**Kick-off: radiosurgery linear accelerator**

We are a young company selling to neurosurgery centres that treat small tumours in the head without opening the skull. They need a linear accelerator with a turning gantry and a motorised patient couch. The first machine must treat patients within a year of this memo. After that we plan 20 a year.

**Beam**
- 6 MV X-rays, with the source 1,000 mm from the isocentre, as our planning software assumes.
- Targets up to 80 mm across. The field must follow an irregular outline in steps of 3.5 mm or finer over the middle 35 mm, and 6.5 mm elsewhere. The outline must turn 85° each way.
- The beam must meet the planned point within 1 mm.
- Leakage within IEC 60601-2-1.
- At least 300 mm free between machine and isocentre.
- A full gantry turn within 70 s.

**Patient**
- 200 kg on the couch.
- The couch swings 85° each way about the isocentre, and moves 200 mm to each side and 1,200 mm lengthwise.
- Boarding height 720 mm or lower, rising to at least 1,400 mm.
- The head is held firmly to the couch and can be levelled by 2.5° each way.
- Staff can stop everything from the couch or the machine. If power fails, they can lower the patient and draw them out.

**Site**
- Ceiling at 2.9 m. The floor may be opened to 300 mm deep.
- Isocentre no higher than 1,450 mm, so that nurses work without a step.
- Total mass under 9 t.
- 400 V three-phase, 15 kVA, and cooling water.

How it is built, from what and by whom is open.

**Design reasoning**

## What the brief loads

Three things size the machine. A heavy head circles at 1 m radius and must stay on one point. A 200 kg patient may lie at the end of a long top. A sweep of more than 1.3 m radius has to fit between a 2.9 m ceiling and an isocentre that nurses can reach.

## Layout: arm, pit and lift

| Choice | Taken | Rejected, and why |
|---|---|---|
| Gantry | C-arm on one bearing | Closed ring: the swung couch lies in its plane and reaches 2,400 mm from the axis, so the bore would exceed 4.8 m |
| Turntable | In a 270 mm pit | On the floor: its 176 mm stack, 49 mm of air and the hood's 1,340 mm radius put the isocentre at 1,565 mm |
| Lift | Double scissor, 800 mm arms | Single scissor: its end pins stand 1,294 mm apart in height at the top, so its arms must be longer than that, over a 940 mm tub. Column: 348 mm closed and 1,398 mm open needs more than four stages |
| Field shape | Four jaws and 52 leaves | Fixed cones give round fields only |

The isocentre is 1,295 mm high. The hood dips 45 mm below the floor, over a disc whose face lies at −94 mm. The 49 mm between them can crush a foot, as can the 40 mm or so under the gantry's side covers between disc and stand, so disc and floor there need a pressure mat that cuts the gantry's drive alone while anyone stands on it. The mat takes some of that air, and how soon the gantry stops has to be tested. That time sets how far the mat must reach. The way of its leads through the turntable, and a cut-off for one of the motors that share the 90 V rail, have to be worked out.

## A tube short enough to stand on the beam

A horizontal tube with a bending magnet adds a magnet and its supply. A straight tube fits: four 50 mm cells, each half a wave at 2,998 MHz, and a 34 mm bunching cell. It must give 6 MV over 234 mm, or 26 MV/m, from a 2.5 MW magnetron. The gun's shield ends about 2 mm under the hood, so the hood is set with care.

Tungsten alloy stands closest to the beam, and steel rings close round the target and tube.

## Shaping an 80 mm target

Leaf thicknesses of 1.7, 2.55 and 3.15 mm plus 0.05 mm gaps, 580 mm from the source, project to 3.0, 4.5 and 5.5 mm. The fourteen thin ones in each bank cover the middle 42 mm. Flanks point at the source and overlap by a 0.3 mm step, so there is no straight slit.

Each leaf runs on round beads in bronze guides. Motors 8 mm across are wider than the leaves, so they stand in six staggered rows.

## Torque and force, axis by axis

| Axis | Needs | Has (rated) |
|---|---|---|
| Gantry | 1 % imbalance, 125 N m; 4.4 t at about 0.9 m brought to 6°/s in 1 s, about 370 N m | 1,500 N m |
| Turntable | 1 t at 1.26 m and 200 kg at 2.9 m brought to 6°/s in 1 s, about 340 N m | 1,500 N m |
| Collimator | 165 kg, 20 mm off centre: 32 N m | 80 N m |
| Jaw, upright | 13.3 kg: 130 N plus friction | 160 N, 400 N peak |
| Widest leaf, upright | 0.41 kg: 4 N plus friction | 8 N |
| Lift, at the bottom | 200 kg and about 340 kg of couch: 5.3 kN | 6.8 kN |
| Slides | Rolling friction, under 100 N | 500 N |

**Gantry balance.** Four 420 kg plates at 0.76 m give 12.5 kN m, eight times what the motor holds. At 0.5 m they would weigh 870 kg more, so they sit at the rim. Trim weights move along rows of holes.

**Gantry drive.** A 250:1 worm gearbox and a 17:160 chain stage give 2,350:1. At 1,500 N m the chain pulls 1,500/0.485 = 3.1 kN. A geared ring would avoid the chain's slack, but needs gear cutting. Here the sprocket is laser-cut, and a scale on it reads the true angle. The turntable uses the same bearing, sprocket and gearmotor.

**Turntable stops.** With switches alone, one that fails would let the couch carry a patient against the gantry. So the turntable's tongue meets a rubber buffer at 98° each way, 3° past its travel. At its peak of 3,500 N m the motor presses on it with 3,500/0.57 = 6.1 kN, which bends the steel block behind it at about 39 MPa. The blow comes on top: couch and patient, 3,270 kg m² at 6°/s, bring 18 J, and how hard the buffer passes them on has to be tested. The stops only end the travel. Within it, the couch can still carry a patient against a gantry whose head is turned to the couch's side. The motion controller must bar such moves by the angles and positions it reads, and this too has to be tested.

**Gantry bearing.** 4.4 t about 0.7 m in front of it makes some 30 kN m. Its 18 inner bolts on a 399 mm radius see at most 2 × 30/(18 × 0.399) = 8.4 kN each, well inside an M12's preload.

**Lift.** At the bottom the arms lie at 8.8°, so the screw pulls 2 × 5.3 × cot 8.8° = 69 kN. The nut's static rating is 132 kN and the thrust bearing's 197 kN. With the couch centred sideways, the lower middle axle carries about 51.5 kN a side, or 51,500/(40 × 20) = 64 MPa on its bush.

**Couch top.** Fully out, its end is 1,470 mm past the front guide blocks. 200 kg there makes 2.9 kN m. Two 20 × 94 mm spars see about 50 MPa. They run in one length across the seam in the top's sides.

## Pieces and processes at 20 a year

A one-year start and 20 a year speak against castings and injection tools. Nearly everything is cut plate, sawn bar or formed sheet.

| Family | Material | Process, and what it asks |
|---|---|---|
| Base frame, stand, gantry frame, counterweights | S235 | Cut plate, mostly welded; bearing seats ground and their holes drilled after welding |
| Turntable, tub | S355 | Cut plate, welded |
| Scissor arms, beams | S355; lower slider 42CrMo4 | Laser or saw; pin bores ground |
| Large sprockets | C45 | Laser-cut with their teeth |
| Stand panels | DC01 | Laser, powder coat; the two front corners folded |
| Gantry and couch covers | ABS | Mostly vacuum-formed with draft; the gantry's faces, flanks and top are cut, some bent hot |
| Couch top and carriage | 6061-T6 | Laser and saw |
| Deck panels | Phenolic laminate | Routed |
| Cavities | Copper | Turned, then brazed |
| Leaf guides | Phosphor bronze | Milled from ground bar |
| Jaws, leaves, primary collimator | Tungsten alloy | Bought finished |

Bearings, gearmotors, ball screw, rails, modulator, magnetron, circulator and dose monitor are bought too.

## Keeping the axes on one point

The stand is jacked and shifted until the gantry's axis meets the turntable's, then shimmed and bolted. Only then are its dowel holes reamed through foot and rib. Where made pieces must share several dowels closely, as sprocket and hub ring or leaf guide and cheek do, they are reamed together. A bought ring gets one hole and one slot, because it can't be reamed with its mate.

## Cables that survive a full turn

Cables and hoses wind like clock springs in five bays behind the gantry bearing, then pass through its bore. The couch's cables turn once inside the turntable bearing, follow the scissor arms and loop into the carriage.

## Stopping, and getting the patient out

Stop buttons on the stand and both couch panels open two separate loops, each with its own relay and contactor. The door, water, gas and dose circuit stops only the beam, so staff can still move the couch. A 48 V battery unit lowers the lift while a key is held. With the red knob held out, it also frees the top to be drawn out by hand.

## Order of work

1. Set the base frame in the pit, with turntable bearing, stops and drive.
2. Align and dowel the stand, then fit its units.
3. Fit the turntable and tub.
4. Build collimator, tube, shields, head covers and counterweights into the gantry on the bench, so that it hangs balanced.
5. Hang the gantry and add its other covers.
6. Fit scissor, carriage, top and head mount.

For service, a plunger locks the gantry upright, the stand's panels unscrew, and the lamp's holder comes out from below once the drum cover is off.

## Check against the brief

| Target | Verdict |
|---|---|
| 6 MV | To be tested on the first tube |
| Source at 1,000 mm | Met |
| 80 mm target | Met: about 98 × 101 mm |
| Outline steps | Met: 3.0 mm in the middle, 5.5 mm at most |
| Outline turns 85° | Met: 95° |
| Within 1 mm | Missed at full load: with 200 kg at the far end, the tub's tilt alone is estimated at 1 mm, still to be tested. The top's own bend adds to it, so fixed cameras must read the head ring under load, and lift and slides must bring it back before the beam is enabled; how finely they can set it has to be tested, and where the cameras hang, so that the gantry doesn't hide the ring from them, has to be worked out. The gantry's own sag shifts the beam as it turns, even over an empty couch; it has to be calculated, then measured |
| Leakage | To be tested; estimated 0.02 % sideways, 0.14 % at worst obliquely, under 0.4 % past the gun |
| 300 mm free | Met: 350 mm |
| Turn in 70 s | Met: 61 s at 6°/s, with 1 s to start and 1 s to stop |
| 200 kg | To be tested with the top right out and to one side, which loads one side of the scissor more; with the couch centred, lift screw and spars hold |
| Couch swing 85° | Met: 95° |
| Couch travel | Met: 250 mm each side, 1,400 mm along to the buffers; the end switches act about 5 mm sooner |
| Couch height | Met: 653 to 1,703 mm |
| Head held and levelled | Levelling met: 3° each way, about the axis across the couch; the hold, by four pins in a ring clamped to the top, is to be tested |
| Stop and power failure | Provided; to be tested |
| Ceiling, pit, isocentre | Met: 2,635, 270 and 1,295 mm |
| 9 t | Met on an estimate of 7.5 t |
| 15 kVA | To be tested: modulator 8 kW, drives up to 4.3 kW, pump 0.6 kW and the other 24 V circuits 0.4 kW make 13.3 kW, which leaves little for the power factor |
| Cooling water | Heat exchanger holds: 10 kW, against at most 8.6 kW from modulator and pump; the flow and temperature of the site's water are still to be asked of the buyer |
| First machine in a year | To be shown; bought tungsten and microwave parts set the pace, so their makers must name delivery times, also for the 20 a year that follow |

Trade-offs I accept:
- A jaw has only 30 N of rated force left when it moves upright.
- Beams from below pass only a 390 × 310 mm window in the couch top.
- A shut leaf still passes about 1 % of the beam. The stepped seams, where only half its height stands in the way, pass more; whether both keep within IEC 60601-2-1 stays open until the leakage test.

One weak spot I don't accept: The gantry has no solid stop; only switches end its travel. If one fails, the gantry can tear its hoses and high-voltage cables, so it needs a solid stop. This must swing along far enough to leave the full turn free. Its pivot, its swing and the blow it must take have to be worked out.

The model that follows doesn't yet have the pressure mat, the head ring's cameras or the gantry's solid stop, so these three needs are missed. I hold back its release until all three are in it.

design.py (build123d, millimetres) builds the pieces and their assembly, and ends with product, the parts list, where each made piece names the folder of its shop programs. Its other words: bodies: what moves as one, the first standing still; joins: how the copies of a body hold; joints: a tree, each at 0 in the pose drawn; stops: copies that meet at the end of a range; loops: pins that close a linkage; couples: gears, screws, belts and cables; cables: drawn only; order: each copy with the way it comes from, and how far; show: about six seconds of the product at work; stands: false if it is held, hung or bolted down; mounted: what a wall, door or bench holds; slings: cloth or cord fast to two bodies; carries: the load of its use; yearly: how many are made in a year; spec: the ratings, loads, sizes and flows of such a product; drives: what moves each axis; tools: tool points with their payload; tolerances: datums, sizes and fits that matter, by piece. Part 1 of 7:

FILE: design.py
"""Radiosurgery linear accelerator: stand, C-shaped gantry, collimator with four jaws and 52 leaves, and a scissor couch on a turntable."""

from contextlib import contextmanager
from functools import cache
from math import acos, asin, atan2, copysign, cos, degrees, hypot, pi, radians, sin, sqrt, tan

from build123d import *


PIT = 270  # the base frame lies this far under the room's floor
ISOCENTRE = 1295
SOURCE = 1000
GANTRY_ANGLE = -139
COLLIMATOR_ANGLE = -18

# Frames. ROOM: on the room's floor under the isocentre, x along the couch. GANTRY and HEAD: at the isocentre, z toward the source.
ROOM = Pos(0, 0, PIT)
AXIS = ROOM * Pos(0, 0, ISOCENTRE)
GANTRY = AXIS * Rot(0, GANTRY_ANGLE, 0)
HEAD = GANTRY * Rot(0, 0, COLLIMATOR_ANGLE)

# Metric screws: clearance hole, pitch, cap head (across), key.
CLEAR = {3: 3.4, 4: 4.5, 5: 5.5, 6: 6.6, 8: 9, 10: 11, 12: 13.5, 16: 17.5, 20: 22}
PITCH = {3: 0.5, 4: 0.7, 5: 0.8, 6: 1, 8: 1.25, 10: 1.5, 12: 1.75, 16: 2, 20: 2.5}
CAP = {3: 5.5, 4: 7, 5: 8.5, 6: 10, 8: 13, 10: 16, 12: 18, 16: 24, 20: 30}
KEY = {3: 2.5, 4: 3, 5: 4, 6: 5, 8: 6, 10: 8, 12: 10, 16: 14, 20: 17}
SUNK = 2.24  # a countersunk head is this many diameters across
BARREL = 18  # limit switches and read heads: M18 x 1
TIGHT, SLIP = -0.01, 0.02  # reamed holes for dowel pins, over the pin's size
COARSE_M8 = 10  # ISO 273, coarse
DOWEL_SLOT = 3  # a dowel's slot is this much longer than it is wide
SEAT = 0.5
SCALE = (12, 1.5)  # magnetic scales: wide, thick
EDGE_BREAK = 0.3  # cut edges that a hand meets are broken this far before they are coated

X, Y, Z = Vector(1, 0, 0), Vector(0, 1, 0), Vector(0, 0, 1)
BOTH = (-1, 1)
STANDING = (Align.CENTER, Align.CENTER, Align.MIN)


# ---------------------------------------------------------------- helpers
def polar(radius, angle, centre=(0, 0)):
    return centre[0] + radius * cos(radians(angle)), centre[1] + radius * sin(radians(angle))


def circle_of(radius, count, first=0):
    return [polar(radius, first + 360 * k / count) for k in range(count)]


def grid(xs, ys):
    return [(x, y) for x in xs for y in ys]


def pair(half, middle=0):
    return middle - half, middle + half


def outline(*corners):
    """A sketch through corners. (x, y, r) rounds that corner; a point in a list, [x, y], lies on an arc between its neighbours."""
    edges = []
    for k, here in enumerate(corners):
        after = corners[(k + 1) % len(corners)]
        if isinstance(after, list):
            edges.append(Edge.make_three_point_arc(here[:2], tuple(after), corners[(k + 2) % len(corners)][:2]))
        elif not isinstance(here, list):
            edges.append(Edge.make_line(here[:2], after[:2]))
    face = Face(Wire(edges))
    for x, y, radius in (c for c in corners if len(c) == 3):
        face = face.fillet_2d(radius, [face.vertices().sort_by_distance((x, y, 0))[0]])
    return Sketch([face if face.normal_at().Z > 0 else -face])


def rect(xs, ys, radius=0):
    """A sketch from xs[0] to xs[1] and from ys[0] to ys[1]."""
    return outline(*[(x, y, radius) if radius else (x, y) for x, y in ((xs[0], ys[0]), (xs[1], ys[0]), (xs[1], ys[1]), (xs[0], ys[1]))])


def block(xs, ys, zs, radius=0, mode=Mode.ADD):
    """Adds a block to the piece being built, or cuts a pocket."""
    extrude(Pos(0, 0, min(zs)) * rect(sorted(xs), sorted(ys), radius), abs(zs[1] - zs[0]), dir=Z, mode=mode)


def rod(d, start, way, length, mode=Mode.ADD):
    """Adds a cylinder to the piece being built."""
    with Locations(seat(start, way)):
        Cylinder(d / 2, length, align=STANDING, mode=mode)


def turned(*profile, mode=Mode.ADD):
    """Revolves a profile of (radius, z) about z."""
    revolve(Plane.XZ * outline(*profile), Axis.Z, mode=mode)


def drill(d, points, depth, way=-Z, top=0, sunk=0):
    """Holes from points along way; points of two numbers lie at the height top. sunk: the countersink's diameter."""
    with Locations([seat((*p, top)[:3], -way) for p in points]):
        if sunk:
            CounterSinkHole(d / 2, sunk / 2, depth, 90)
        else:
            with Locations((0, 0, -depth)):
                Cylinder(d / 2, depth + 0.01, align=STANDING, mode=Mode.SUBTRACT)


def pierce(d, points, sunk=0, top=0):
    """Holes right through a plate; with sunk, for countersunk screws of that size from the face at top."""
    if sunk:
        return drill(d, points, 200, -Z if top else Z, top, SUNK * sunk)
    with Locations([Pos(*p) for p in points]):
        Hole(d / 2)


def dowel_seats(d, points, depth, top):
    """A bought part can't be reamed with its mate: one dowel finds a hole in it, and the other a slot that points at that hole."""
    first, second = (Vector(*p, top) for p in points)
    drill(d + SLIP, [first], depth)
    with BuildSketch(Plane(second, x_dir=second - first, z_dir=-Z)) as slot:
        SlotCenterToCenter(DOWEL_SLOT, d + SLIP)
    extrude(slot.sketch, depth, dir=-Z, mode=Mode.SUBTRACT)


def window(sketch):
    """Cuts a sketch right through a plate."""
    extrude(sketch, 300, both=True, mode=Mode.SUBTRACT)


def break_edges(plate, size):
    """Chamfers a plate's outline and windows on both faces, but not its screw holes. A size of 0 leaves the blank as it is cut."""
    faces = plate.faces().filter_by(Plane.XY).group_by(Axis.Z)
    if size:
        chamfer([edge for face in faces[0] + faces[-1] for wire in face.wires() if wire.length > pi * CAP[20] for edge in wire.edges()], size)


def faced(half, z, way=-1):
    """Cuts a square seat into the face at z."""
    block(pair(half), pair(half), (z, z + way * SEAT), mode=Mode.SUBTRACT)


def disc(radius, centre=(0, 0)):
    with BuildSketch(mode=Mode.PRIVATE) as sketch:
        with Locations(centre):
            Circle(radius)
    return sketch.sketch


def mirrored(*half):
    """The corners of an outline that is symmetric about x = 0, from those of its right half."""
    return [*half, *[type(c)([-c[0], *c[1:]]) for c in reversed(half) if c[0]]]


def seat(point, way):
    """The place of a screw's head, or of anything round, that looks along way."""
    return Plane(point, z_dir=way).location


def flat(z):
    """The place of a plate that lies from z upward."""
    return Pos(0, 0, z)


def facing(y):
    """The place of a plate that is drawn in x and z, and stands from y toward the front."""
    return Pos(0, y, 0) * Rot(90, 0, 0)


def sideways(x):
    """The place of a plate that is drawn in y and z, and stands from x toward +x."""
    return Plane.YZ.offset(x).location


def spot(place, point):
    return tuple(round(v, 4) for v in (place * Pos(*point)).position)


def along(place, way):
    return tuple(round(v, 6) for v in (place * Pos(*way)).position - place.position)


# ---------------------------------------------------------------- gantry covers
# Each *_form gives the cover's outside, or with inset = SKIN its inside, which is the forming tool.
SKIN, BAND_WALL, NOSE_WALL = 4, 3.2, 3.2
PAST = 15  # a form runs on this far past the rim
EDGE, SOFT_EDGE, BLEND = 10, 14, 4  # radii of the covers' edges and hollow creases
DRAFT = 3

C_CENTRE = (365, 30)  # y, z of the line about which the gantry's face is curved
FACE_R = 828
FACE_HALF = 558
FACE_FOOT, FACE_SEAM, FACE_TOP = -46.6, -2, 60  # degrees about that line
FOOT_SLOPE = -41  # the face turns back to the counterweight at this angle
FOOT_R, FOOT_LENGTH, FOOT_LEAD = 32, 72, 5
NOSE_ANGLE = 119.6  # the C ends at the nose's seam
BAND_RIM, BAND_HIGH = 560, 70
RIDGE_R = 885
BAND_CENTRE, BAND_R = (365, -15), 1160
BAND_KNEE, BAND_HEAD_R = 77, 1500  # beyond this angle the band's outer edge is flatter
BAND_BEVEL = 51
BAND_POSTS = [polar(1005, angle, C_CENTRE) for angle in (-26, 2, 32, 68, 106)]
NOSE = Pos(0, *C_CENTRE) * Rot(NOSE_ANGLE - 90, 0, 0)
NOSE_R, NOSE_TOP = 720, 1060
NOSE_BACK = sqrt(NOSE_R**2 - (BAND_RIM - 1) ** 2)  # from the seam to the nose's own axis
NOSE_CHIN, CHIN_SLOPE = (-34, 734), 16
NOSE_LIP = (-14, -275)  # y of the lip's inner edge at the seams and in the middle
UNDERSIDE, TRAY_RIM, TRAY_HALF = 748, 860, 552
TRAY_FRONT, TRAY_REAR = (-28, -334), 772
COLLAR_R, COLLAR_END, COLLAR_BORE = 357, 660, 346
COLLAR_SCREW_Z = 695
COLLAR_SCREWS = [((*polar(COLLAR_R + (COLLAR_SCREW_Z - COLLAR_END) * tan(radians(DRAFT)), angle), COLLAR_SCREW_Z), Vector(*polar(1, angle), -tan(radians(DRAFT))).normalized())
                 for angle in (-3, 8, 172, 183)]
COLLAR_SEAMS, COLLAR_SEAM_DEEP = pair(87.5, 90), 2  # between each pair of screws; the seam is a formed crease
SKIRT_R, SKIRT_END, SKIRT_FRONT = (366, 490), 570, 155
DECK, DECK_HALF, DECK_REAR = 1100, 556, 600
BROW_R, BROW_FRONT, BROW_SLOPE = 668, -524, 42  # the deck slopes down to the nose's top edge
HOOD_R, HOOD_HALF, HOOD_FRONT, HOOD_REAR, HOOD_DRAFT, HOOD_EDGE = 1340, 380, (-218, -274), 430, 14, 24
WEIGHT_COVER_R, WEIGHT_FLARE, WEIGHT_HALF, WEIGHT_DRAFT = 1082, 7.4, 529, 2.6
WEIGHT_FRONT, WEIGHT_LEAN, WEIGHT_TOP = (959, -943), 7.5, -650
GANTRY_BACK = 1530


def keep_below(origin, normal, inset=0):
    """Cuts from the piece being built all that lies beyond a plane."""
    split(bisect_by=Plane(origin, z_dir=normal).offset(-inset), keep=Keep.BOTTOM)


def creases(part):
    """The edges at which two faces meet at an angle, each with the step from one's normal to the other's."""
    for edge in part.edges():
        normals = [f.normal_at(edge @ 0.5) for f in part.faces() if any(edge.is_same(e) for e in f.edges())]
        if len(normals) == 2 and normals[0].get_angle(normals[1]) > 2:
            yield edge, normals[0] - normals[1]


def round_edges(part, radius, rim, axis=Axis.Z):
    """Rounds every crease of a form but those of its open side, which lies at rim along axis."""
    fillet([edge for edge, _ in creases(part) if abs((edge @ 0.5).dot(axis.direction) - rim) > 0.01], radius)


def blend(part, radius):
    """Rounds the hollow creases of a form."""
    fillet([edge for edge, step in creases(part) if part.part.is_inside(edge @ 0.5 + step / 2)], radius)


def shell(form, wall=SKIN):
    """Adds the wall between a form's outside and its inside."""
    add(form(0))
    add(form(wall), mode=Mode.SUBTRACT)


@cache
def band_form(inset):
    head_centre = polar(BAND_R - BAND_HEAD_R, BAND_KNEE, BAND_CENTRE)
    grow = (BAND_HIGH + PAST) * tan(radians(DRAFT)) - inset / cos(radians(DRAFT))
    lean = (RIDGE_R - FACE_R) / BAND_HIGH
    ridge = lambda z: FACE_R + lean * z + inset * hypot(1, lean)
    with BuildPart() as form:
        extrude(flat(-PAST) * outline(
            polar(BAND_R + grow, -60, BAND_CENTRE), list(polar(BAND_R + grow, 0, BAND_CENTRE)), polar(BAND_R + grow, BAND_KNEE, BAND_CENTRE),
            list(polar(BAND_HEAD_R + grow, 100, head_centre)), polar(BAND_HEAD_R + grow, 120, head_centre), C_CENTRE), BAND_HIGH + PAST - inset, taper=DRAFT)
        with Locations(Pos(*C_CENTRE, -PAST) * Rot(0, 0, 200)):
            Cone(ridge(-PAST), ridge(BAND_HIGH), BAND_HIGH + PAST, align=STANDING, mode=Mode.SUBTRACT)
        for angle, end in ((NOSE_ANGLE, NOSE_ANGLE + 90), (FACE_FOOT, FOOT_SLOPE - 90)):  # both ends are bevelled
            keep_below((*polar(FACE_R + 6, angle, C_CENTRE), 0), (*polar(cos(radians(BAND_BEVEL)), end), sin(radians(BAND_BEVEL))), inset)
        round_edges(form, EDGE - inset, -PAST)
    return form.part


@cache
def make_right_band():
    with BuildPart() as band:
        shell(band_form, BAND_WALL)
        keep_below((0, 0, 0), -Z)
    return band.part


def make_left_band():
    with BuildPart() as band:
        add(mirror(make_right_band(), Plane.XY, mode=Mode.PRIVATE))
    return band.part


@cache
def nose_form(inset):
    with BuildPart() as form:
        with Locations(NOSE * Pos(0, NOSE_BACK, 400) * Rot(0, 0, 90)):
            Cylinder(NOSE_R - inset, 1400, align=STANDING)
        keep_below((0, *NOSE_CHIN), (0, *polar(1, CHIN_SLOPE - 90)), inset)
        fillet(form.edges().filter_by(GeomType.ELLIPSE).sort_by(SortBy.LENGTH)[-1], EDGE - inset)
        keep_below((0, 0, NOSE_TOP + PAST), Z)
        keep_below((0, 10, UNDERSIDE), (0, *polar(1, -DRAFT)), inset)
    return form.part


def nose_opening():
    """What is trimmed from the nose's chin: all behind its lip, and room for the collar."""
    with BuildSketch(mode=Mode.PRIVATE) as opening:
        add(outline((-FACE_HALF, NOSE_LIP[0]), [0, NOSE_LIP[1]], (FACE_HALF, NOSE_LIP[0]), (FACE_HALF, 400), (-FACE_HALF, 400)))
        Circle(COLLAR_R + 8)
    return opening.sketch


def make_nose():
    with BuildPart() as nose:
        shell(nose_form, NOSE_WALL)
        block(pair(FACE_HALF), (-NOSE_R, NOSE_LIP[0]), (0, NOSE_TOP), mode=Mode.INTERSECT)
        extrude(nose_opening(), NOSE_TOP, mode=Mode.SUBTRACT)
    return nose.part


def bowed(half, front, rear, inset):
    """A plan with straight sides and a bowed front; front: y at the corners and in the middle."""
    sag = front[0] - front[1]
    radius = (half**2 + sag**2) / (2 * sag)
    corner = front[1] + radius - sqrt((radius - inset) ** 2 - (half - inset) ** 2)
    return outline((inset - half, corner), [0, front[1] + inset], (half - inset, corner), (half - inset, rear - inset), (inset - half, rear - inset))


def cup(plan, top, rim, draft, radius, inset):
    """A drafted block from its closed face at top to PAST beyond its rim, with rounded edges; plan(inset) draws the closed face."""
    way = 1 if top > rim else -1
    depth = abs(top - rim) + PAST
    with BuildPart(mode=Mode.PRIVATE) as form:
        extrude(flat(-depth) * plan(inset / cos(radians(draft)) - depth * tan(radians(draft))), depth - inset, taper=draft)
        round_edges(form, radius - inset, -depth)
    return flat(top) * (form.part if way > 0 else form.part.mirror(Plane.XY))


@cache
def tray_form(inset):
    flare = (SKIRT_R[1] - SKIRT_R[0]) / (UNDERSIDE - SKIRT_END)
    skirt_r = lambda z: SKIRT_R[0] + flare * (z - SKIRT_END) - inset * hypot(1, flare)
    with BuildPart(mode=Mode.PRIVATE) as skirt:  # it hides the collimator's chain
        with Locations(Pos(0, 0, SKIRT_END + inset) * Rot(0, 0, -90)):
            Cone(skirt_r(SKIRT_END + inset), skirt_r(UNDERSIDE + PAST), UNDERSIDE + PAST - SKIRT_END - inset, align=STANDING)
        keep_below((0, SKIRT_FRONT, UNDERSIDE), (0, *polar(1, 180 + 2 * DRAFT)), inset)
        round_edges(skirt, SOFT_EDGE - inset, UNDERSIDE + PAST)
    with BuildPart() as form:
        add(cup(lambda i: bowed(TRAY_HALF, TRAY_FRONT, TRAY_REAR + 40, i), UNDERSIDE, TRAY_RIM, DRAFT, SOFT_EDGE, inset))
        add(cup(lambda i: disc(COLLAR_R - i), COLLAR_END, TRAY_RIM, DRAFT, SOFT_EDGE, inset))
        add(skirt.part)
        blend(form, 2 * BLEND + inset)
        for angle in COLLAR_SEAMS:
            root = COLLAR_R - COLLAR_SEAM_DEEP - inset * sqrt(2)
            crease = Rot(0, 0, angle) * Pos(root, 0, COLLAR_END) * Rot(0, DRAFT, 0) * outline((0, 0), (20, -20), (20, 20))
            extrude(crease, UNDERSIDE - 3 * BLEND - COLLAR_END + inset, mode=Mode.SUBTRACT)
    return form.part


def make_tray():
    """The white underside of the head, with the collar and skirt round the drum."""
    with BuildPart() as tray:
        shell(tray_form)
        keep_below((0, 0, TRAY_RIM), Z)
        keep_below((0, TRAY_REAR, 0), Y)
        drill(2 * COLLAR_BORE, [(0, 0, UNDERSIDE - 10)], UNDERSIDE)
        for point, way in COLLAR_SCREWS:
            drill(CLEAR[5], [point], 2 * SKIN, -way)
    return tray.part


@cache
def hood_form(inset):
    with BuildPart(mode=Mode.PRIVATE) as crown:
        foot = DECK - PAST
        extrude(flat(foot) * bowed(HOOD_HALF, HOOD_FRONT, HOOD_REAR, inset / cos(radians(HOOD_DRAFT))), HOOD_R - foot + 10, taper=HOOD_DRAFT)
        with Locations(Rot(90, 0, 0)):
            Cylinder(HOOD_R - inset, 2 * HOOD_R, mode=Mode.INTERSECT)
        round_edges(crown, HOOD_EDGE - inset, foot)
    rim = NOSE_TOP + 2 - PAST
    brow = lambda z: BROW_R - (z - NOSE_TOP - 2) * tan(radians(BROW_SLOPE)) - inset / cos(radians(BROW_SLOPE))
    with BuildPart(mode=Mode.PRIVATE) as deck:
        centre = BROW_FRONT + BROW_R
        with Locations(Pos(0, centre, rim) * Rot(0, 0, 90)):
            Cone(brow(rim), brow(DECK - inset), DECK - inset - rim, align=STANDING)
        keep_below((0, centre, 0), Y)
        block(pair(DECK_HALF + 20), (centre, DECK_REAR + 40), (rim, DECK - inset))
        for side in BOTH:
            keep_below((side * DECK_HALF, 0, DECK), (side * cos(radians(DRAFT)), 0, sin(radians(DRAFT))), inset)
        keep_below((0, DECK_REAR + 30, DECK), (0, *polar(1, DRAFT)), inset)
        round_edges(deck, EDGE - inset, rim)
    with BuildPart() as form:
        add(deck.part)
        add(crown.part)
        blend(form, EDGE + inset)
    return form.part


def make_hood():
    with BuildPart() as hood:
        shell(hood_form)
        keep_below((0, 0, NOSE_TOP + 2), -Z)
        keep_below((0, DECK_REAR, 0), Y)
        drill(CLEAR[6], HOOD_SCREWS, SKIN, top=DECK)
    return hood.part


def weight_cover_r(y):
    return WEIGHT_COVER_R + (y - WEIGHT_FRONT[0]) * tan(radians(WEIGHT_FLARE))


@cache
def weight_cover_form(inset):
    front, rim = 900, GANTRY_BACK + PAST
    thin = inset / cos(radians(WEIGHT_FLARE))
    with BuildPart() as form:
        with Locations(Pos(0, front, 0) * Rot(-90, 0, 0)):
            Cone(weight_cover_r(front) - thin, weight_cover_r(rim) - thin, rim - front, align=STANDING)
        keep_below((0, front, WEIGHT_TOP + 30), (0, *polar(1, 90 + DRAFT)), inset)
        keep_below((0, *WEIGHT_FRONT), (0, *polar(1, 180 - WEIGHT_LEAN)), inset)
        for side in BOTH:
            keep_below((side * WEIGHT_HALF, WEIGHT_FRONT[0], 0), (side * cos(radians(WEIGHT_DRAFT)), -sin(radians(WEIGHT_DRAFT)), 0), inset)
        round_edges(form, EDGE - inset, rim, Axis.Y)
    return form.part


def make_weight_cover():
    with BuildPart() as cover:
        shell(weight_cover_form)
        keep_below((0, GANTRY_BACK, 0), Y)
        keep_below((0, 0, WEIGHT_TOP), Z)
    return cover.part


def face_section(first, last):
    middle = (first + last) / 2
    inner, outer = FACE_R, FACE_R + SKIN
    return outline(polar(inner, first, C_CENTRE), list(polar(inner, middle, C_CENTRE)), polar(inner, last, C_CENTRE),
                   polar(outer, last, C_CENTRE), list(polar(outer, middle, C_CENTRE)), polar(outer, first, C_CENTRE))


SEAM_GAP = 0.07  # degrees each side of the seam across the face
FACE_BORE = 60  # the display's tube passes here
FOOT_START = FACE_FOOT + 2.5  # the face's arc ends here and rolls over to the foot
FOOT_TURN = FOOT_SLOPE + 90 - FOOT_START


def make_upper_face():
    with BuildPart() as face:
        extrude(Plane.YZ * face_section(FACE_SEAM + SEAM_GAP, FACE_TOP), FACE_HALF, both=True)
        drill(FACE_BORE, [(0, GANTRY_BACK, 0)], GANTRY_BACK, -Y)
    return face.part


def make_lower_face():
    knee = polar(FOOT_LEAD, FOOT_START - 90, polar(FACE_R + FOOT_R + SKIN, FOOT_START, C_CENTRE))
    start, end = FOOT_START + 180, FOOT_START + 180 + FOOT_TURN
    at = lambda r, angle: polar(r, angle, knee)
    inner, outer = FOOT_R, FOOT_R + SKIN
    foot = outline(at(outer, start), list(at(outer, (start + end) / 2)), at(outer, end), polar(FOOT_LENGTH, FOOT_SLOPE, at(outer, end)),
                   polar(FOOT_LENGTH, FOOT_SLOPE, at(inner, end)), at(inner, end), list(at(inner, (start + end) / 2)), at(inner, start),
                   polar(FACE_R + SKIN, FOOT_START, C_CENTRE), polar(FACE_R, FOOT_START, C_CENTRE))
    with BuildPart() as face:
        extrude(Plane.YZ * face_section(FOOT_START, FACE_SEAM - SEAM_GAP), FACE_HALF, both=True)
        extrude(Plane.YZ * foot, FACE_HALF, both=True)
        drill(FACE_BORE, [(0, GANTRY_BACK, 0)], GANTRY_BACK, -Y)
    return face.part


# ---------------------------------------------------------------- collimator cover
DRUM_R, SHOULDER, DRUM_RIM = 337, 522, 668
SNOUT, SNOUT_R, SNOUT_FLAT = 350, (272, 322), (143, 230)  # at the face, and at the shoulder
STEP, STEP_FLAT = 504, 256
DISH_R, DISH_DEEP, OUTLET_BORE = (84, 108), 14, 128
DRUM_SCREWS = grid(pair(286), (-75, 0, 75))


@cache
def drum_form(inset):
    def snout(end, less, flats):
        slope = (SNOUT_R[1] - SNOUT_R[0]) / (SHOULDER - SNOUT)
        radius = lambda z: SNOUT_R[0] - less + slope * (z - SNOUT) - inset * hypot(1, slope)
        with BuildPart(mode=Mode.PRIVATE) as body:
            with Locations((0, 0, end + inset)):
                Cone(radius(end + inset), radius(SHOULDER + 14), SHOULDER + 14 - end - inset, align=STANDING)
            for side in BOTH:
                keep_below((side * flats[0], 0, end), (side * (SHOULDER - end), 0, flats[0] - flats[1]), inset)
            round_edges(body, 8 - inset, SHOULDER + 14)
        return body.part

    dish = (DISH_R[1] - DISH_R[0]) / DISH_DEEP
    wider = inset * (hypot(1, dish) - dish)
    with BuildPart() as form:
        add(cup(lambda i: disc(DRUM_R - i), SHOULDER, DRUM_RIM, DRAFT, SOFT_EDGE, inset))
        add(snout(SNOUT, 0, SNOUT_FLAT))
        add(snout(STEP, 14, (STEP_FLAT, STEP_FLAT + 5)))
        with Locations((0, 0, SNOUT + inset)):
            Cone(DISH_R[1] + wider, DISH_R[0] + wider, DISH_DEEP, align=STANDING, mode=Mode.SUBTRACT)
        blend(form, BLEND + inset)
    return form.part


def make_drum():
    with BuildPart() as drum:
        shell(drum_form)
        keep_below((0, 0, DRUM_RIM), Z)
        drill(OUTLET_BORE, [(0, 0, STEP)], STEP)
        drill(CLEAR[5], DRUM_SCREWS, SKIN, Z, top=SHOULDER)
    return drum.part


# ---------------------------------------------------------------- couch covers
BASE_X, BASE_HALF, BASE_Z = (775, 1770), 285, (20, 130, 185)  # rim, first step, top
TOE, TOE_HALF, TOE_KNEE = (492, 52), 192, (615, 118)
BELLOWS_X, BELLOWS_HALF, FOLD_DEEP, BELLOWS_TOP = (780, 1750), 268, 33, 788
FOLDS = [42] * 3 + [16] * 3 + [56] * 3 + [19] * 4 + [61] * 3  # from the bottom up; they open unevenly
THROAT_X, THROAT_HALF = (818, 1714), 230  # the opening that the scissor passes
APRON_X, APRON_HALF, APRON_DRAFT, LIFT_TOP = (776, 1768), 262, 2.6, 905
APRON_TOP = LIFT_TOP - 1.5  # the lateral rack reaches over the rim
WING_X, WING_Z, WING_Y = (778, 1762), (931, 1041), (216, 264)
PANEL_X, PANEL_HIGH = (786, 1162), 80


@cache
def base_cover_form(inset):
    rim = BASE_Z[0] - PAST
    slope = lambda a, b: (a[1] - b[1], 0, b[0] - a[0])
    with BuildPart(mode=Mode.PRIVATE) as toe:
        block((400, BASE_X[0] + 40), pair(400), (rim, BASE_Z[1] - 2 - inset))
        keep_below((TOE[0], 0, TOE[1]), (-1, 0, 0.1), inset)
        keep_below((TOE[0], 0, TOE[1]), slope(TOE, TOE_KNEE), inset)
        keep_below((TOE_KNEE[0], 0, TOE_KNEE[1]), slope(TOE_KNEE, (BASE_X[0] + 60, BASE_Z[1] - 3)), inset)
        for side in BOTH:
            keep_below((TOE[0], side * TOE_HALF, TOE[1]), (TOE_HALF - BASE_HALF + 18, side * (BASE_X[0] - TOE[0]), 18), inset)
        round_edges(toe, SOFT_EDGE - inset, rim)
    plan = lambda less: lambda i: rect((BASE_X[0] + less + i, BASE_X[1] - less - i), pair(BASE_HALF - less - i), 45 - less - i)
    with BuildPart() as form:
        add(cup(plan(0), BASE_Z[1], BASE_Z[0], DRAFT, EDGE, inset))
        add(cup(plan(7), BASE_Z[2], BASE_Z[1], DRAFT, SOFT_EDGE, inset))
        add(toe.part)
        blend(form, BLEND + inset)
    return form.part


def make_base_cover():
    with BuildPart() as cover:
        shell(base_cover_form)
        keep_below((0, 0, BASE_Z[0]), -Z)
        block(THROAT_X, pair(THROAT_HALF), (BASE_Z[1] + 20, BASE_Z[2]), 15, Mode.SUBTRACT)
        base_cover_holes()
    return cover.part


@cache
def apron_form(inset):
    return cup(lambda i: rect((APRON_X[0] + i, APRON_X[1] - i), pair(APRON_HALF - i), 32 - i), BELLOWS_TOP, LIFT_TOP, APRON_DRAFT, EDGE, inset)


def make_apron():
    """The grey skirt round the lift table."""
    with BuildPart() as apron:
        shell(apron_form)
        keep_below((0, 0, APRON_TOP), Z)
        block(THROAT_X, pair(THROAT_HALF), (BELLOWS_TOP, LIFT_TOP), 15, Mode.SUBTRACT)
        apron_holes()
    return apron.part


WING_DEEP = WING_Y[1] - WING_Y[0]
WING_HALF = (WING_Z[1] - WING_Z[0]) / 2 - 4


@cache
def wing_form(inset):
    return cup(lambda i: rect((WING_X[0] + i, WING_X[1] - i), pair(WING_HALF - i), 14 - i), WING_DEEP, 0, 4.5, 8, inset)


def make_wing():
    """The carriage's side cover; it serves both sides."""
    with BuildPart() as wing:
        shell(wing_form)
        keep_below((0, 0, 0.5), -Z)
        wing_holes()
    return wing.part


def bellows_skin(inset):
    def fold(z, less):
        xs, half, cut = (BELLOWS_X[0] + less, BELLOWS_X[1] - less), BELLOWS_HALF - less, 36 - 0.6 * less
        return flat(z) * outline((xs[0], cut - half), (xs[0] + cut, -half), (xs[1] - cut, -half), (xs[1], cut - half),
                                 (xs[1], half - cut), (xs[1] - cut, half), (xs[0] + cut, half), (xs[0], half - cut)).face()
    z, sections = BASE_Z[2] + 2, []
    for pitch in FOLDS:
        pitch *= (BELLOWS_TOP - BASE_Z[2] - 4) / sum(FOLDS)
        sections += [fold(z, FOLD_DEEP + inset), fold(z + pitch / 2, inset)]
        z += pitch
    return sections + [fold(z, FOLD_DEEP + inset)]


def make_bellows():
    with BuildPart() as bellows:
        loft(bellows_skin(0), ruled=True)
        loft(bellows_skin(3), ruled=True, mode=Mode.SUBTRACT)
        for z in (BASE_Z[2], BELLOWS_TOP - 2):  # end frames
            block((BELLOWS_X[0] + 14, BELLOWS_X[1] - 14), pair(BELLOWS_HALF - 17), (z, z + 2), 20)
            block(THROAT_X, pair(THROAT_HALF), (z, z + 2), 15, Mode.SUBTRACT)
    return bellows.part


# ---------------------------------------------------------------- standard parts
NUT = {4: (7, 3.2), 5: (8, 4.7), 6: (10, 5.2), 16: (24, 14.8), 20: (30, 18)}  # across flats, high
WASHER = {3: (3.2, 7, 0.5), 8: (8.4, 16, 1.6), 12: (13, 24, 2.5), 16: (17, 30, 3), 20: (21, 37, 3)}  # bore, outside, thick
LARGE_WASHER = (6.4, 18, 1.6)
BUTTON = {3: (5.7, 1.65), 4: (7.6, 2.2), 5: (9.5, 2.75), 6: (10.5, 3.3), 8: (14, 4.4)}
SPACER = 8  # under each circuit board
BOARD = 1.6


def socket(key, top, depth):
    extrude(flat(top) * outline(*circle_of(key / sqrt(3), 6)), -depth, mode=Mode.SUBTRACT)


def shank(d, length):
    return (0, -length), (d / 2 - 0.6, -length), (d / 2, 0.6 - length)


def make_cap_screw(d, length):
    with BuildPart() as screw:
        turned(*shank(d, length), (d / 2, 0), (CAP[d] / 2, 0), (CAP[d] / 2, 0.9 * d), (CAP[d] / 2 - 0.1 * d, d), (0, d))
        socket(KEY[d], d, 0.55 * d)
    return screw.part


def make_sunk_screw(d, length):
    with BuildPart() as screw:
        turned(*shank(d, length), (d / 2, (1 - SUNK) * d / 2), (SUNK * d / 2, 0), (0, 0))
        socket(KEY[d] - 1, 0, 0.4 * d)
    return screw.part


def make_button_screw(d, length):
    across, high = BUTTON[d]
    with BuildPart() as screw:
        turned(*shank(d, length), (d / 2, 0), (across / 2, 0), (0.45 * across, 0.4 * high), (0.27 * across, high), (0, high))
        socket(max(KEY[d] - 1, 2), high, 0.6 * high)
    return screw.part


def make_set_screw(d, length):
    with BuildPart() as screw:
        turned(*shank(d, length), (d / 2, 0), (0, 0))
        socket(d / 2, 0, 0.4 * d)
    return screw.part


def make_tie_rod(d, length):
    with BuildPart() as tie:
        turned(*shank(d, length), (d / 2, 0), (0, 0))
    return tie.part


def make_dowel_pin(d, length):
    with BuildPart() as pin:
        turned((0, 0), (0.45 * d, 0), (d / 2, 0.15 * d), (d / 2, length - 0.15 * d), (0.45 * d, length), (0, length))
    return pin.part


def make_nut(d):
    with BuildPart() as nut:
        with BuildSketch():
            RegularPolygon(NUT[d][0] / 2, 6, major_radius=False)
            Circle(d / 2, mode=Mode.SUBTRACT)
        extrude(amount=NUT[d][1])
    return nut.part


def sleeve(bore, outside, long):
    with BuildPart() as ring:
        turned((bore / 2, 0), (outside / 2, 0), (outside / 2, long), (bore / 2, long))
    return ring.part


def make_washer(d):
    return sleeve(*WASHER[d])


def make_large_washer():
    return sleeve(*LARGE_WASHER)


SPACER_TAP = (3, [(0, 0)], 6.5, -Z, SPACER)
SPACER_STUD = 6


def make_board_spacer():
    with BuildPart() as spacer:
        with BuildSketch():
            RegularPolygon(2.75, 6, major_radius=False)
        extrude(amount=SPACER)
        rod(3, (0, 0, 0), -Z, SPACER_STUD)
        drill(*SPACER_TAP)
    return spacer.part


LONG_BOARD, MIDDLE_SPACERS = 200, 44


def board_holes(size, centre=(0, 0)):
    """One in each corner; a long board has two more, between its plugs."""
    middle = grid(pair(MIDDLE_SPACERS / 2, centre[0]), (centre[1],)) if max(size) >= LONG_BOARD else []
    return grid(pair(size[0] / 2 - 5, centre[0]), pair(size[1] / 2 - 5, centre[1])) + middle


def bare_board(size):
    with BuildPart() as board:
        block(pair(size[0] / 2), pair(size[1] / 2), (0, BOARD))
        pierce(3.2, board_holes(size))
    return board.part


def tapped_bar(d, long, thread, depth):
    """A round post with a tapped hole in each end."""
    with BuildPart() as post:
        rod(d, (0, 0, 0), Z, long)
        drill(thread, [(0, 0)], depth, Z)
        drill(thread, [(0, 0)], depth, top=long)
    return post.part


SENSOR = {"long": 70, "short": 50, "stub": 36}


def barrel(long):
    """An M18 x 1 sensor; its face is at z = 0."""
    with BuildPart() as sensor:
        turned((0, 0), (8, 0), (8, 2), (BARREL / 2, 2), (BARREL / 2, long - 6), (6, long - 6), (6, long), (0, long))
    return sensor.part


def make_limit_switch():
    return barrel(SENSOR["long"])


def make_read_head():
    return barrel(SENSOR["long"])


def make_end_switch():
    return barrel(SENSOR["short"])


def make_short_switch():
    return barrel(SENSOR["stub"])


def make_short_read_head():
    return barrel(SENSOR["stub"])


STOP_HOLE, STOP_PANEL, STOP_ROOM = 22.5, 3, 31  # IEC 60947-5-1, for panels of 1 to 6; the bezel leaves room for its collar


def make_stop_button():
    """A mushroom button for a 22 hole; its lock nut draws it onto the panel."""
    with BuildPart() as button:
        turned((0, 29), (8, 29), (14, 25), (14, 20), (9, 20), (9, 14), (14, 14), (14, 0), (11, 0), (11, -STOP_PANEL - 8), (10, -STOP_PANEL - 8), (10, -36), (0, -36))
    return button.part


def make_stop_nut():
    return sleeve(22, 28, 5)


# ---------------------------------------------------------------- bearings, chains and gearmotors
SLEW = dict(bore=772, outside=916, high=56, ring=44.5, bolt=12)  # gantry and turntable
SLEW_OUTER, SLEW_INNER = circle_of(445, 18), circle_of(399, 18, 10)
SLEW_OUTER_PINS, SLEW_INNER_PINS, SPROCKET_SCREWS, SLEW_SEAT = circle_of(445, 2, 130), circle_of(399, 2, 80), circle_of(399, 3, 40), 462
ROLLER = dict(bore=350, outside=540, high=45, ring=40, bolt=10)  # collimator
ROLLER_OUTER, ROLLER_INNER = circle_of(252.5, 12, 15), circle_of(192.5, 8, 22.5)
ROLLER_OUTER_PINS, ROLLER_INNER_PINS, ROLLER_SEAT = circle_of(252.5, 2), circle_of(192.5, 2), 274
BIG_CHAIN = dict(pitch=19.05, roller=12.07, inside=11.7, outside=19.5, plate=16, teeth=(160, 17), centres=787, thick=10)  # ISO 606 12B; 184 links
SMALL_CHAIN = dict(pitch=12.7, roller=8.51, inside=7.75, outside=14, plate=12, teeth=(144, 21), centres=399, thick=6)  # ISO 606 08B; 158 links, six teeth of the pinion in mesh
SPROCKET_BORE, SENSOR_R, SENSOR_HOLE = 600, 366, 36
SCALE_R, HEAD_SCALE_R, HEAD_SCALE_ARC, READ_ANGLE = 330, 277, 210, 70  # the absolute scales on the sprockets
SWITCH_ANGLES = pair(83, 90)  # they trip just past the ends of a travel of 190 degrees
# The collimator's dog stands 26 above its sprocket, so that the switches see no other steel within 24. It trips them at 95 degrees, and meets a pin at 98.
DOG_HALF, DOG_R, DOG_HIGH, DOG_HEAD, DOG_GAP = 15, (272, 283, 312), 26, 8, 2.5  # radii: its back, its foot's front, its head's end
DOG_BOLTS, HEAD_SWITCH_R, HEAD_SWITCH_ANGLES = grid(pair(8), (-sum(DOG_R[:2]) / 2,)), 300, pair(81.5, 90)
COLLIMATOR_STOP, STOP_PIN, STOP_PIN_R = 98, (12, 60), 279
STOP_PINS = [polar(STOP_PIN_R, side * (COLLIMATOR_STOP + degrees(asin((DOG_HALF + STOP_PIN[0] / 2) / STOP_PIN_R))) - 90) for side in BOTH]
SLEW_GEAR = dict(box=150, high=100, motor=90, long=365, offset=25, shaft=35, out=70, key=10, bolt=10, bolts=55)
HEAD_GEAR = dict(box=80, high=70, motor=52, long=190, offset=12, shaft=15, out=96, key=5, bolt=6, bolts=30)
SLIDE_GEAR = dict(box=76, high=70, motor=64, long=220, offset=6, shaft=14, out=36, key=5, bolt=5, bolts=27)
JOURNAL = 40  # the output shaft runs this deep in its gearbox
MOTOR_PLATE, TENSION_SLOTS, BIG_TAKE_UP = 12, grid(pair(165), pair(50)), (-3, 23)  # the motor shifts this far outward, for 1 % of chain wear
TENSION_PLATE, TENSION_BOLTS, TAKE_UP = 10, grid(pair(26), pair(66)), (-3, 13)  # the collimator's motor shifts this far, for 1 % of chain wear


def race_r(size):
    return (size["bore"] + size["outside"]) / 4


def outer_ring(size, bolts, pin, pins):
    """The fixed ring lies on z = 0; the groove is its raceway."""
    race, middle, ball = race_r(size), size["high"] / 2, size["ring"] / 5
    with BuildPart() as ring:
        turned((race, 0), (size["outside"] / 2, 0), (size["outside"] / 2, size["ring"]), (race, size["ring"]), (race, middle + ball), (race + ball, middle), (race, middle - ball))
        pierce(CLEAR[size["bolt"]], bolts)
        drill(CAP[size["bolt"]] + 2, bolts, size["bolt"] + 1, top=size["ring"])
        dowel_seats(pin, pins, size["ring"], size["ring"])
    return ring.part


def ring_taps(size, bolts):
    return size["bolt"], bolts, 30, -Z, size["high"]


SPROCKET_TAPS = (8, SPROCKET_SCREWS, 18, -Z, SLEW["high"])


def inner_ring(size, taps, pin, pins):
    race, middle, ball, low = race_r(size) - 0.05, size["high"] / 2, size["ring"] / 5, size["high"] - size["ring"]
    with BuildPart() as ring:
        turned((size["bore"] / 2, low), (race, low), (race, middle - ball), (race + ball, middle), (race, middle + ball), (race, size["high"]), (size["bore"] / 2, size["high"]))
        for holes in taps:
            drill(*holes)
        dowel_seats(pin, pins, 22, size["high"])
    return ring.part


def make_slewing_outer_ring():
    return outer_ring(SLEW, SLEW_OUTER, 10, SLEW_OUTER_PINS)


def make_slewing_inner_ring():
    return inner_ring(SLEW, [ring_taps(SLEW, SLEW_INNER), SPROCKET_TAPS], 12, SLEW_INNER_PINS)


def make_collimator_outer_ring():
    return outer_ring(ROLLER, ROLLER_OUTER, 8, ROLLER_OUTER_PINS)


def make_collimator_inner_ring():
    return inner_ring(ROLLER, [ring_taps(ROLLER, ROLLER_INNER)], 8, ROLLER_INNER_PINS)


def pitch_r(chain, wheel):
    return chain["pitch"] / 2 / sin(pi / chain["teeth"][wheel])


def tip_r(chain, wheel):
    return pitch_r(chain, wheel) + 0.35 * chain["roller"]


def slew_sensors(heading):
    """Two limit switches, and the read head over the sprocket's scale."""
    return [polar(SENSOR_R, angle) for angle in SWITCH_ANGLES] + [polar(SCALE_R, heading + READ_ANGLE)]


def scale_ring(radius, arc):
    with BuildPart() as ring:
        revolve(Rot(0, 0, READ_ANGLE - arc / 2) * (Plane.XZ * rect(pair(SCALE[0] / 2, radius), (0, SCALE[1]))), Axis.Z, arc)
    return ring.part


def make_angle_scale():
    return scale_ring(SCALE_R, 360)


def make_collimator_scale():
    return scale_ring(HEAD_SCALE_R, HEAD_SCALE_ARC)


BRIDGE = (30, 40, 30, 4)  # long, wide, high, wall


def make_sensor_bridge():
    """It holds a sensor of the turntable clear of the base plate, so that its lead can leave."""
    long, wide, high, wall = BRIDGE
    with BuildPart() as bridge:
        extrude(Plane.YZ * rect(pair(wide / 2), (0, high), 2 * wall), long / 2, both=True)
        extrude(Plane.YZ * rect(pair(wide / 2 - wall), (wall, high - wall), wall), long / 2, both=True, mode=Mode.SUBTRACT)
        drill(BARREL, [(0, 0)], wall, top=high)
        drill(CLEAR[5], [(0, 0)], wall, top=wall, sunk=5 * SUNK)
    return bridge.part


def toothed(chain, wheel):
    """A sprocket's outline: a seat for each roller, and straight flanks."""
    count, seat_r, corners = chain["teeth"][wheel], 0.505 * chain["roller"], []
    land = 0.07 * chain["pitch"] / (pi * tip_r(chain, wheel)) * 180
    for k in range(count):
        angle = 360 * k / count
        roller = polar(pitch_r(chain, wheel), angle)
        corners += [polar(seat_r, angle + 245, roller), list(polar(seat_r, angle + 180, roller)), polar(seat_r, angle + 115, roller),
                    *[polar(tip_r(chain, wheel), angle + 180 / count + side * land) for side in BOTH]]
    return outline(*corners)


def make_large_sprocket():
    with BuildPart() as sprocket:
        extrude(toothed(BIG_CHAIN, 0), BIG_CHAIN["thick"])
        pierce(SPROCKET_BORE, [(0, 0)])
        pierce(CLEAR[12], SLEW_INNER)
        pierce(12 + TIGHT, SLEW_INNER_PINS)
        pierce(COARSE_M8, SPROCKET_SCREWS, 8, BIG_CHAIN["thick"])
        pierce(SENSOR_HOLE, [(SENSOR_R, 0)])  # a limit switch opens over it, and the gantry's lock pin enters it
    return sprocket.part


def make_collimator_sprocket():
    with BuildPart() as sprocket:
        extrude(toothed(SMALL_CHAIN, 0), SMALL_CHAIN["thick"])
        pierce(ROLLER["bore"], [(0, 0)])
        pierce(CLEAR[10], ROLLER_INNER)
        pierce(8 + SLIP, ROLLER_INNER_PINS)
        pierce(CLEAR[5], DOG_BOLTS)
    return sprocket.part


def make_collimator_dog():
    """Its head reaches out over the chain."""
    back, foot, end = (-r for r in DOG_R)
    with BuildPart() as dog:
        extrude(Plane.YZ * outline((back, 0), (back, DOG_HIGH), (end, DOG_HIGH), (end, DOG_HIGH - DOG_HEAD), (foot, DOG_HIGH - DOG_HEAD), (foot, 0)), DOG_HALF, both=True)
        drill(5, DOG_BOLTS, 15, Z)
    return dog.part


def roller_chain(chain):
    """The chain as a band of its section; its links are left out."""
    def loop(by):
        big, small = tip_r(chain, 0) + by, tip_r(chain, 1) + by
        angle, centre = degrees(asin((big - small) / chain["centres"])), (0, chain["centres"])
        return outline(polar(big, angle), polar(small, angle, centre), list(polar(small, 90, centre)), polar(small, 180 - angle, centre), polar(big, 180 - angle), [0, -big])
    with BuildPart() as band:
        extrude(loop(3), chain["outside"] / 2, both=True)
        window(loop(3 - chain["plate"]))
        extrude(loop(0.02), chain["inside"] / 2, both=True, mode=Mode.SUBTRACT)
    return band.part


def make_drive_chain():
    return roller_chain(BIG_CHAIN)


def make_collimator_chain():
    return roller_chain(SMALL_CHAIN)


def gear_bolts(gear, centre=(0, 0)):
    return grid(pair(gear["bolts"], centre[0]), pair(gear["bolts"], centre[1]))


def gear_taps(gear):
    return gear["bolt"], gear_bolts(gear), 2.5 * gear["bolt"], Z, 0


def gearmotor(gear):
    """Worm gearbox, motor, brake and encoder. The flange lies on z = 0, and the motor points along y."""
    half, motor, axis = gear["box"] / 2, gear["motor"], (gear["offset"], 0, gear["high"] / 2)
    with BuildPart() as case:
        block(pair(half), pair(half), (0, gear["high"]), half / 6)
        rod(motor, axis, Y, 0.78 * gear["long"])
        rod(0.9 * motor, axis, Y, 0.92 * gear["long"])
        rod(0.6 * motor, axis, Y, gear["long"])
        drill(gear["shaft"] + 0.04, [(0, 0)], JOURNAL, Z)
        drill(*gear_taps(gear))
    return case.part


def key_top(gear):
    return gear["shaft"] / 2 + 0.35 * gear["key"]


def output_shaft(gear):
    """With its key, DIN 6885."""
    with BuildPart() as shaft:
        rod(gear["shaft"], (0, 0, JOURNAL), -Z, JOURNAL + gear["out"])
        block((0, key_top(gear)), pair(gear["key"] / 2), (-gear["out"], -6))
    return shaft.part


def keyed_bore(gear):
    pierce(gear["shaft"] + 0.02, [(0, 0)])
    window(rect((0, key_top(gear) + 0.2), pair(gear["key"] / 2 + 0.01)))


def make_slewing_motor():
    return gearmotor(SLEW_GEAR)


def make_slewing_motor_shaft():
    return output_shaft(SLEW_GEAR)


def make_collimator_motor():
    return gearmotor(HEAD_GEAR)


def make_collimator_motor_shaft():
    return output_shaft(HEAD_GEAR)


def make_slide_motor():
    return gearmotor(SLIDE_GEAR)


def make_slide_motor_shaft():
    return output_shaft(SLIDE_GEAR)


# Each pinion's hub: outside diameter, length overall, set screw, and the set screw's height.
DRIVE_HUB, HEAD_HUB, RACK_HUB = (62, 30, 8, 22), (50, 24, 5, 17), (30, 30, 5, 24)
RACK_PINION, RACK_MODULE = (40, 18), 2  # pitch circle, face
PINION_ROOM = RACK_PINION[0] + 2 * RACK_MODULE + 4  # round the tips of its teeth


def hub_tap(hub, gear):
    return hub[2], [(hub[0] / 2, 0, hub[3])], hub[0] / 2 - key_top(gear), -X


def pinion(hub, gear, chain=None):
    with BuildPart() as wheel:
        rod(hub[0], (0, 0, 0), Z, hub[1])
        if chain:
            extrude(toothed(chain, 1), chain["thick"])
        keyed_bore(gear)
        drill(*hub_tap(hub, gear))
    return wheel.part


def make_drive_pinion():
    return pinion(DRIVE_HUB, SLEW_GEAR, BIG_CHAIN)


def make_collimator_pinion():
    return pinion(HEAD_HUB, HEAD_GEAR, SMALL_CHAIN)


def make_rack_pinion():
    """Its teeth are drawn to their pitch circle, simplified; the set screw is in the hub beside them."""
    with BuildPart() as wheel:
        rod(RACK_PINION[0], (0, 0, 0), Z, RACK_PINION[1])
        rod(RACK_HUB[0], (0, 0, 0), Z, RACK_HUB[1])
        keyed_bore(SLIDE_GEAR)
        drill(*hub_tap(RACK_HUB, SLIDE_GEAR))
    return wheel.part

def make_motor_plate():
    """Its slots tension the chain."""
    with BuildPart() as plate:
        extrude(rect(pair(190), (-100, 85), 10), MOTOR_PLATE)
        pierce(50, [(0, 0)])
        pierce(CLEAR[10], gear_bolts(SLEW_GEAR))
        with BuildSketch():
            with Locations([(x, y - sum(BIG_TAKE_UP) / 2) for x, y in TENSION_SLOTS]):
                SlotCenterToCenter(BIG_TAKE_UP[1] - BIG_TAKE_UP[0], CLEAR[12], rotation=90)
        extrude(amount=MOTOR_PLATE, mode=Mode.SUBTRACT)
    return plate.part


def make_tension_plate():
    """It carries the collimator's motor; its slots tension the chain."""
    with BuildPart() as plate:
        extrude(rect(pair(42), (-90, 80), 8), TENSION_PLATE)
        pierce(28, [(0, 0)])
        pierce(CLEAR[6], gear_bolts(HEAD_GEAR), 6)
        with BuildSketch():
            with Locations([(x, y - sum(TAKE_UP) / 2) for x, y in TENSION_BOLTS]):
                SlotCenterToCenter(TAKE_UP[1] - TAKE_UP[0], CLEAR[8], rotation=90)
        extrude(amount=TENSION_PLATE, mode=Mode.SUBTRACT)
    return plate.part


# Profile rail of size 20, tapped from its back, with blocks of 32 x 36 bolt pattern.
RAIL_HIGH, GUIDE_HIGH, BLOCK_LONG = 17.5, 30, 77
BLOCK_BOLTS = grid(pair(18), pair(16))
BLOCK_TAPS = (5, BLOCK_BOLTS, 8, -Z, GUIDE_HIGH)


def rail_section(play=0):
    half = 10 + play
    return Plane.YZ * outline(*mirrored((half, 0), (half, 8), (half - 2.5, 10.5), (half, 13), (half, RAIL_HIGH + play)))


def rail_taps(xs):
    return 6, [(x, 0) for x in xs], 13, Z, 0


def profile_rail(ends, xs):
    with BuildPart() as rail:
        extrude(Pos(ends[0], 0, 0) * rail_section(), ends[1] - ends[0], dir=X)
        drill(*rail_taps(xs))
    return rail.part


def guide_block():
    with BuildPart() as carriage:
        block(pair(BLOCK_LONG / 2 - 12), pair(22), (4.5, GUIDE_HIGH))
        block(pair(BLOCK_LONG / 2), pair(21), (4.5, GUIDE_HIGH - 2))  # wipers
        extrude(rail_section(0.02), BLOCK_LONG, both=True, mode=Mode.SUBTRACT)
        drill(*BLOCK_TAPS)
    return carriage.part


# ---------------------------------------------------------------- base frame and well
BASE_THICK, BASE_R, TAIL_HALF = 20, 720, 600
BASE_TOP = BASE_THICK - PIT
RIB_X, RIB_THICK, RIB_FRONT, RIB_STEP = 535, 50, 480, 1625
PIT_COVER, DUCT_HALF = 5, 28
WELL_R, WELL_WALL = 668, 6
RIM = [(WELL_R - 4, -20), (WELL_R - 4, 12), (680, 12), (715, 2), (715, 0), (WELL_R, 0), (WELL_R, -20)]
RIM_SCREWS = [(*polar(WELL_R - 4, 22.5 + 45 * k), -10) for k in range(8)]
PEDESTAL = (30, 170, 94)  # thick, long, high
# The turntable's tongue meets a buffer on a block 3 degrees past each end of its travel. Block: wide, long, high; buffer: distance along the tongue, height.
TURN_ENDS, TURN_STOP, TURN_STOP_AT = (-188, 8), (40, 50, 127), (570, 105)
PIT_COVER_SCREWS = grid(pair(RIB_X), (560, 1060, 1560))
JOIST, JOIST_WALL, JOIST_YS = (1010, 50, 30), 4, range(710, 1600, 295)  # they carry the pit cover from rib to rib: it sinks 1 mm under a person of 135 kg
ANCHORS = [*circle_of(600, 4, 45)[2:], *grid(pair(470), (1000, 1600, 2180))]  # M20

STAND_HALF, STAND_Y, STAND_Z = 640, (1610, 2260), (90, 2590)
SHEET = 2
INNER_HALF, INNER_Y = STAND_HALF - SHEET, (STAND_Y[0] + SHEET, STAND_Y[1] - SHEET)
FOOT_THICK, SHELF_THICK, ROOF_THICK = 25, 20, 12
FOOT_TOP, SHELF_Z, ROOF_Z = STAND_Z[0] + FOOT_THICK, 1955, STAND_Z[1] - SHEET - ROOF_THICK
FOOT_BOLTS = grid(pair(RIB_X), (1670, 1940, 2210))
# The stand is jacked and shifted until the gantry's axis meets the turntable's, then shimmed and bolted down.
# Only then are its dowel holes drilled and reamed, through foot and rib together.
FOOT_JACKS, FOOT_PINS, FOOT_HOLE, SHIM = grid(pair(RIB_X), (1730, 2150)), grid(pair(RIB_X), (1860,)), 25, 2
HUB_THICK = 100 - SEAT
BEARING_Y = GANTRY_BACK + HUB_THICK + BIG_CHAIN["thick"] + SLEW["high"] - SEAT  # front of the stand plate
STAND_PLATE, PLATE_HALF, WALL_THICK, STAND_BORE = 40, 490, 20, 600
MID_SHELF_Z, MID_SHELF_THICK, MID_SHELF_FRONT = 800, 12, 1960
POST, POST_WALL, POSTS = 40, 5, grid(pair(INNER_HALF - 20), (1730, INNER_Y[1] - 20))
RETURN_Y, CENTRE_HALF, HUB_HOLE_R, SEAM, DOOR_SPLIT = 1700, 196, 442, 3, 1980
PANEL_LEVELS = (STAND_Z[0] + FOOT_THICK / 2, SHELF_Z + SHELF_THICK / 2, ROOF_Z + ROOF_THICK / 2)
FRONT_XS, CENTRE_XS, DOOR_YS, RETURN_SCREW_Y = (240, 580), pair(150), (1780, 2180), 1660
REAR_PANELS, REAR_XS = pair(STAND_HALF / 2), pair(240)
PANEL_POSTS = [(x, 750) for x in CENTRE_XS]
UPPER_DOOR_SCREWS = grid((1730, INNER_Y[1] - 20), (2030, 2530))
ROOF_SCREWS = grid(pair(INNER_HALF - 20), (1650, 2150))
STOP_BOX, STOP_BOX_AT, DOOR_KNOB = (150, 194, 50), (1892, 1354), (1840, 1211)
STOP_BOX_BOLTS = grid(pair(50), pair(70))
TUBE_D, TUBE_WALL, TUBE_Y = 50, 8, (1172, 1940)
CABLE_WELL = (300, 1850)

# Bought units in the stand: place, and size.
UNITS = {"Modulator": ((0, 1950, SHELF_Z + SHELF_THICK), (900, 480, 520)), "Power unit": ((-255, 2110, MID_SHELF_Z + MID_SHELF_THICK), (340, 260, 700)),
         "Servo rack": ((255, 2110, MID_SHELF_Z + MID_SHELF_THICK), (340, 260, 480)), "Water tank": ((-270, 2110, FOOT_TOP), (300, 240, 480)),
         "Heat exchanger": ((80, 2160, FOOT_TOP), (240, 130, 420)), "Water pump": ((-250, 1860, FOOT_TOP), (300, 140, 170)), "Gas bottle": ((350, 2130, FOOT_TOP), (140, 140, 560)),
         "Water valve": ((68, 1965, FOOT_TOP), (80, 70, 110)), "Rescue unit": ((320, 1990, FOOT_TOP), (200, 100, 260))}
THERMOSTAT_AT, THERMOSTAT_DEEP = (90, -60), 24  # in the tank's top
UNIT_FOOT = 6
TERMINAL_BOX, TERMINAL_AT = (104, 120, 70), (420, 1680)
MANIFOLD, MANIFOLD_AT, HOSE_WELL = (120, 80, 60), (80, 1950), (80, 2050)  # the site's cooling water comes in here
STAND_EARTH = (410, 1790)
INTERLOCK_BOARD, INTERLOCK_AT = (100, 200), (0, 2120)
DOSE_MONITOR, DOSE_AT = (260, 160, 90), (2010, 810)  # on the outside of the right wall, behind the side panel
FAN, FAN_BOLTS, FANS, VENTS = (120, 38), grid(pair(52.5), pair(52.5)), grid(pair(130), (2440,)), (400, 1800, 2080)
LOCK_SLEEVE, LOCK_PIN, LOCK_STROKE, LOCK_SCREWS = 48, 35.5, 12, [(38, 0), (0, -38), (38, -38)]
# Cables and hoses wind like clock springs on the gantry's drum, in five bays between fixed dividers.
REEL_DRUM, REEL_R, DIVIDER, BAY, REEL_POSTS = (200, 5), 320, 2, 25, circle_of(345, 6, 30)
REEL_ENTRIES, REEL_WRAP = (300, 60, 120, 180, 240), 450  # degrees: where each bay is entered, and how far round its loop lies
REEL_BAYS = [BEARING_Y + STAND_PLATE + DIVIDER + BAY / 2 + k * (DIVIDER + BAY) for k in range(len(REEL_ENTRIES))]


def feet(size, centre=(0, 0)):
    return grid(pair(size[0] / 2 + 12, centre[0]), pair(size[1] / 2 - 20, centre[1]))


def unit_feet(*names):
    return [p for name in names for p in feet(UNITS[name][1], UNITS[name][0])]


def thermostat(z):
    """A point on the thermostat's axis, z above the tank's top."""
    place, size = UNITS["Water tank"]
    return place[0] + THERMOSTAT_AT[0], place[1] + THERMOSTAT_AT[1], place[2] + size[2] + z


def make_base_plate(seat=True, edge=EDGE_BREAK):
    shoulder = sqrt(BASE_R**2 - TAIL_HALF**2)
    with BuildPart() as plate:
        extrude(outline(*mirrored([0, -BASE_R], (TAIL_HALF, shoulder), (TAIL_HALF, STAND_Y[1]))), BASE_THICK)
        window(outline(*mirrored((100, -100, 40), (100, 100, 40), (DUCT_HALF, 100), (DUCT_HALF, 1000), (420, 1000, 40), (420, 2160, 40))))  # the couch's cables lie in its neck
        pierce(12, SLEW_OUTER)
        pierce(10 + TIGHT, SLEW_OUTER_PINS)
        pierce(5, slew_sensors(0))
        pierce(CLEAR[20], ANCHORS)
        break_edges(plate, edge)
        if seat:
            faced(SLEW_SEAT, BASE_THICK)
    return plate.part


def make_rib(edge=EDGE_BREAK):
    """Drawn in y and z."""
    top = STAND_Z[0] - SHIM
    with BuildPart() as rib:
        extrude(outline((RIB_FRONT, BASE_TOP), (STAND_Y[1] - 10, BASE_TOP), (STAND_Y[1] - 10, top), (RIB_STEP, top), (RIB_STEP, -PIT_COVER), (RIB_FRONT, -PIT_COVER)), RIB_THICK)
        drill(20, [(y, top, RIB_THICK / 2) for x, y in FOOT_BOLTS if x > 0], 45, -Y)
        drill(12 + TIGHT, [(y, top, RIB_THICK / 2) for x, y in FOOT_PINS if x > 0], 26, -Y)
        drill(6, [(y, -PIT_COVER, RIB_THICK / 2) for x, y in PIT_COVER_SCREWS if x > 0], 18, -Y)
        break_edges(rib, edge)
    return rib.part


def make_shim_pack():
    with BuildPart() as shim:
        block(pair(RIB_THICK / 2), pair(RIB_THICK / 2), (0, SHIM), 4)
        pierce(CLEAR[20], [(0, 0)])
    return shim.part


CHAIN_WINDOW = (36, (BASE_TOP + 35, BASE_TOP + 90))  # degrees wide, heights
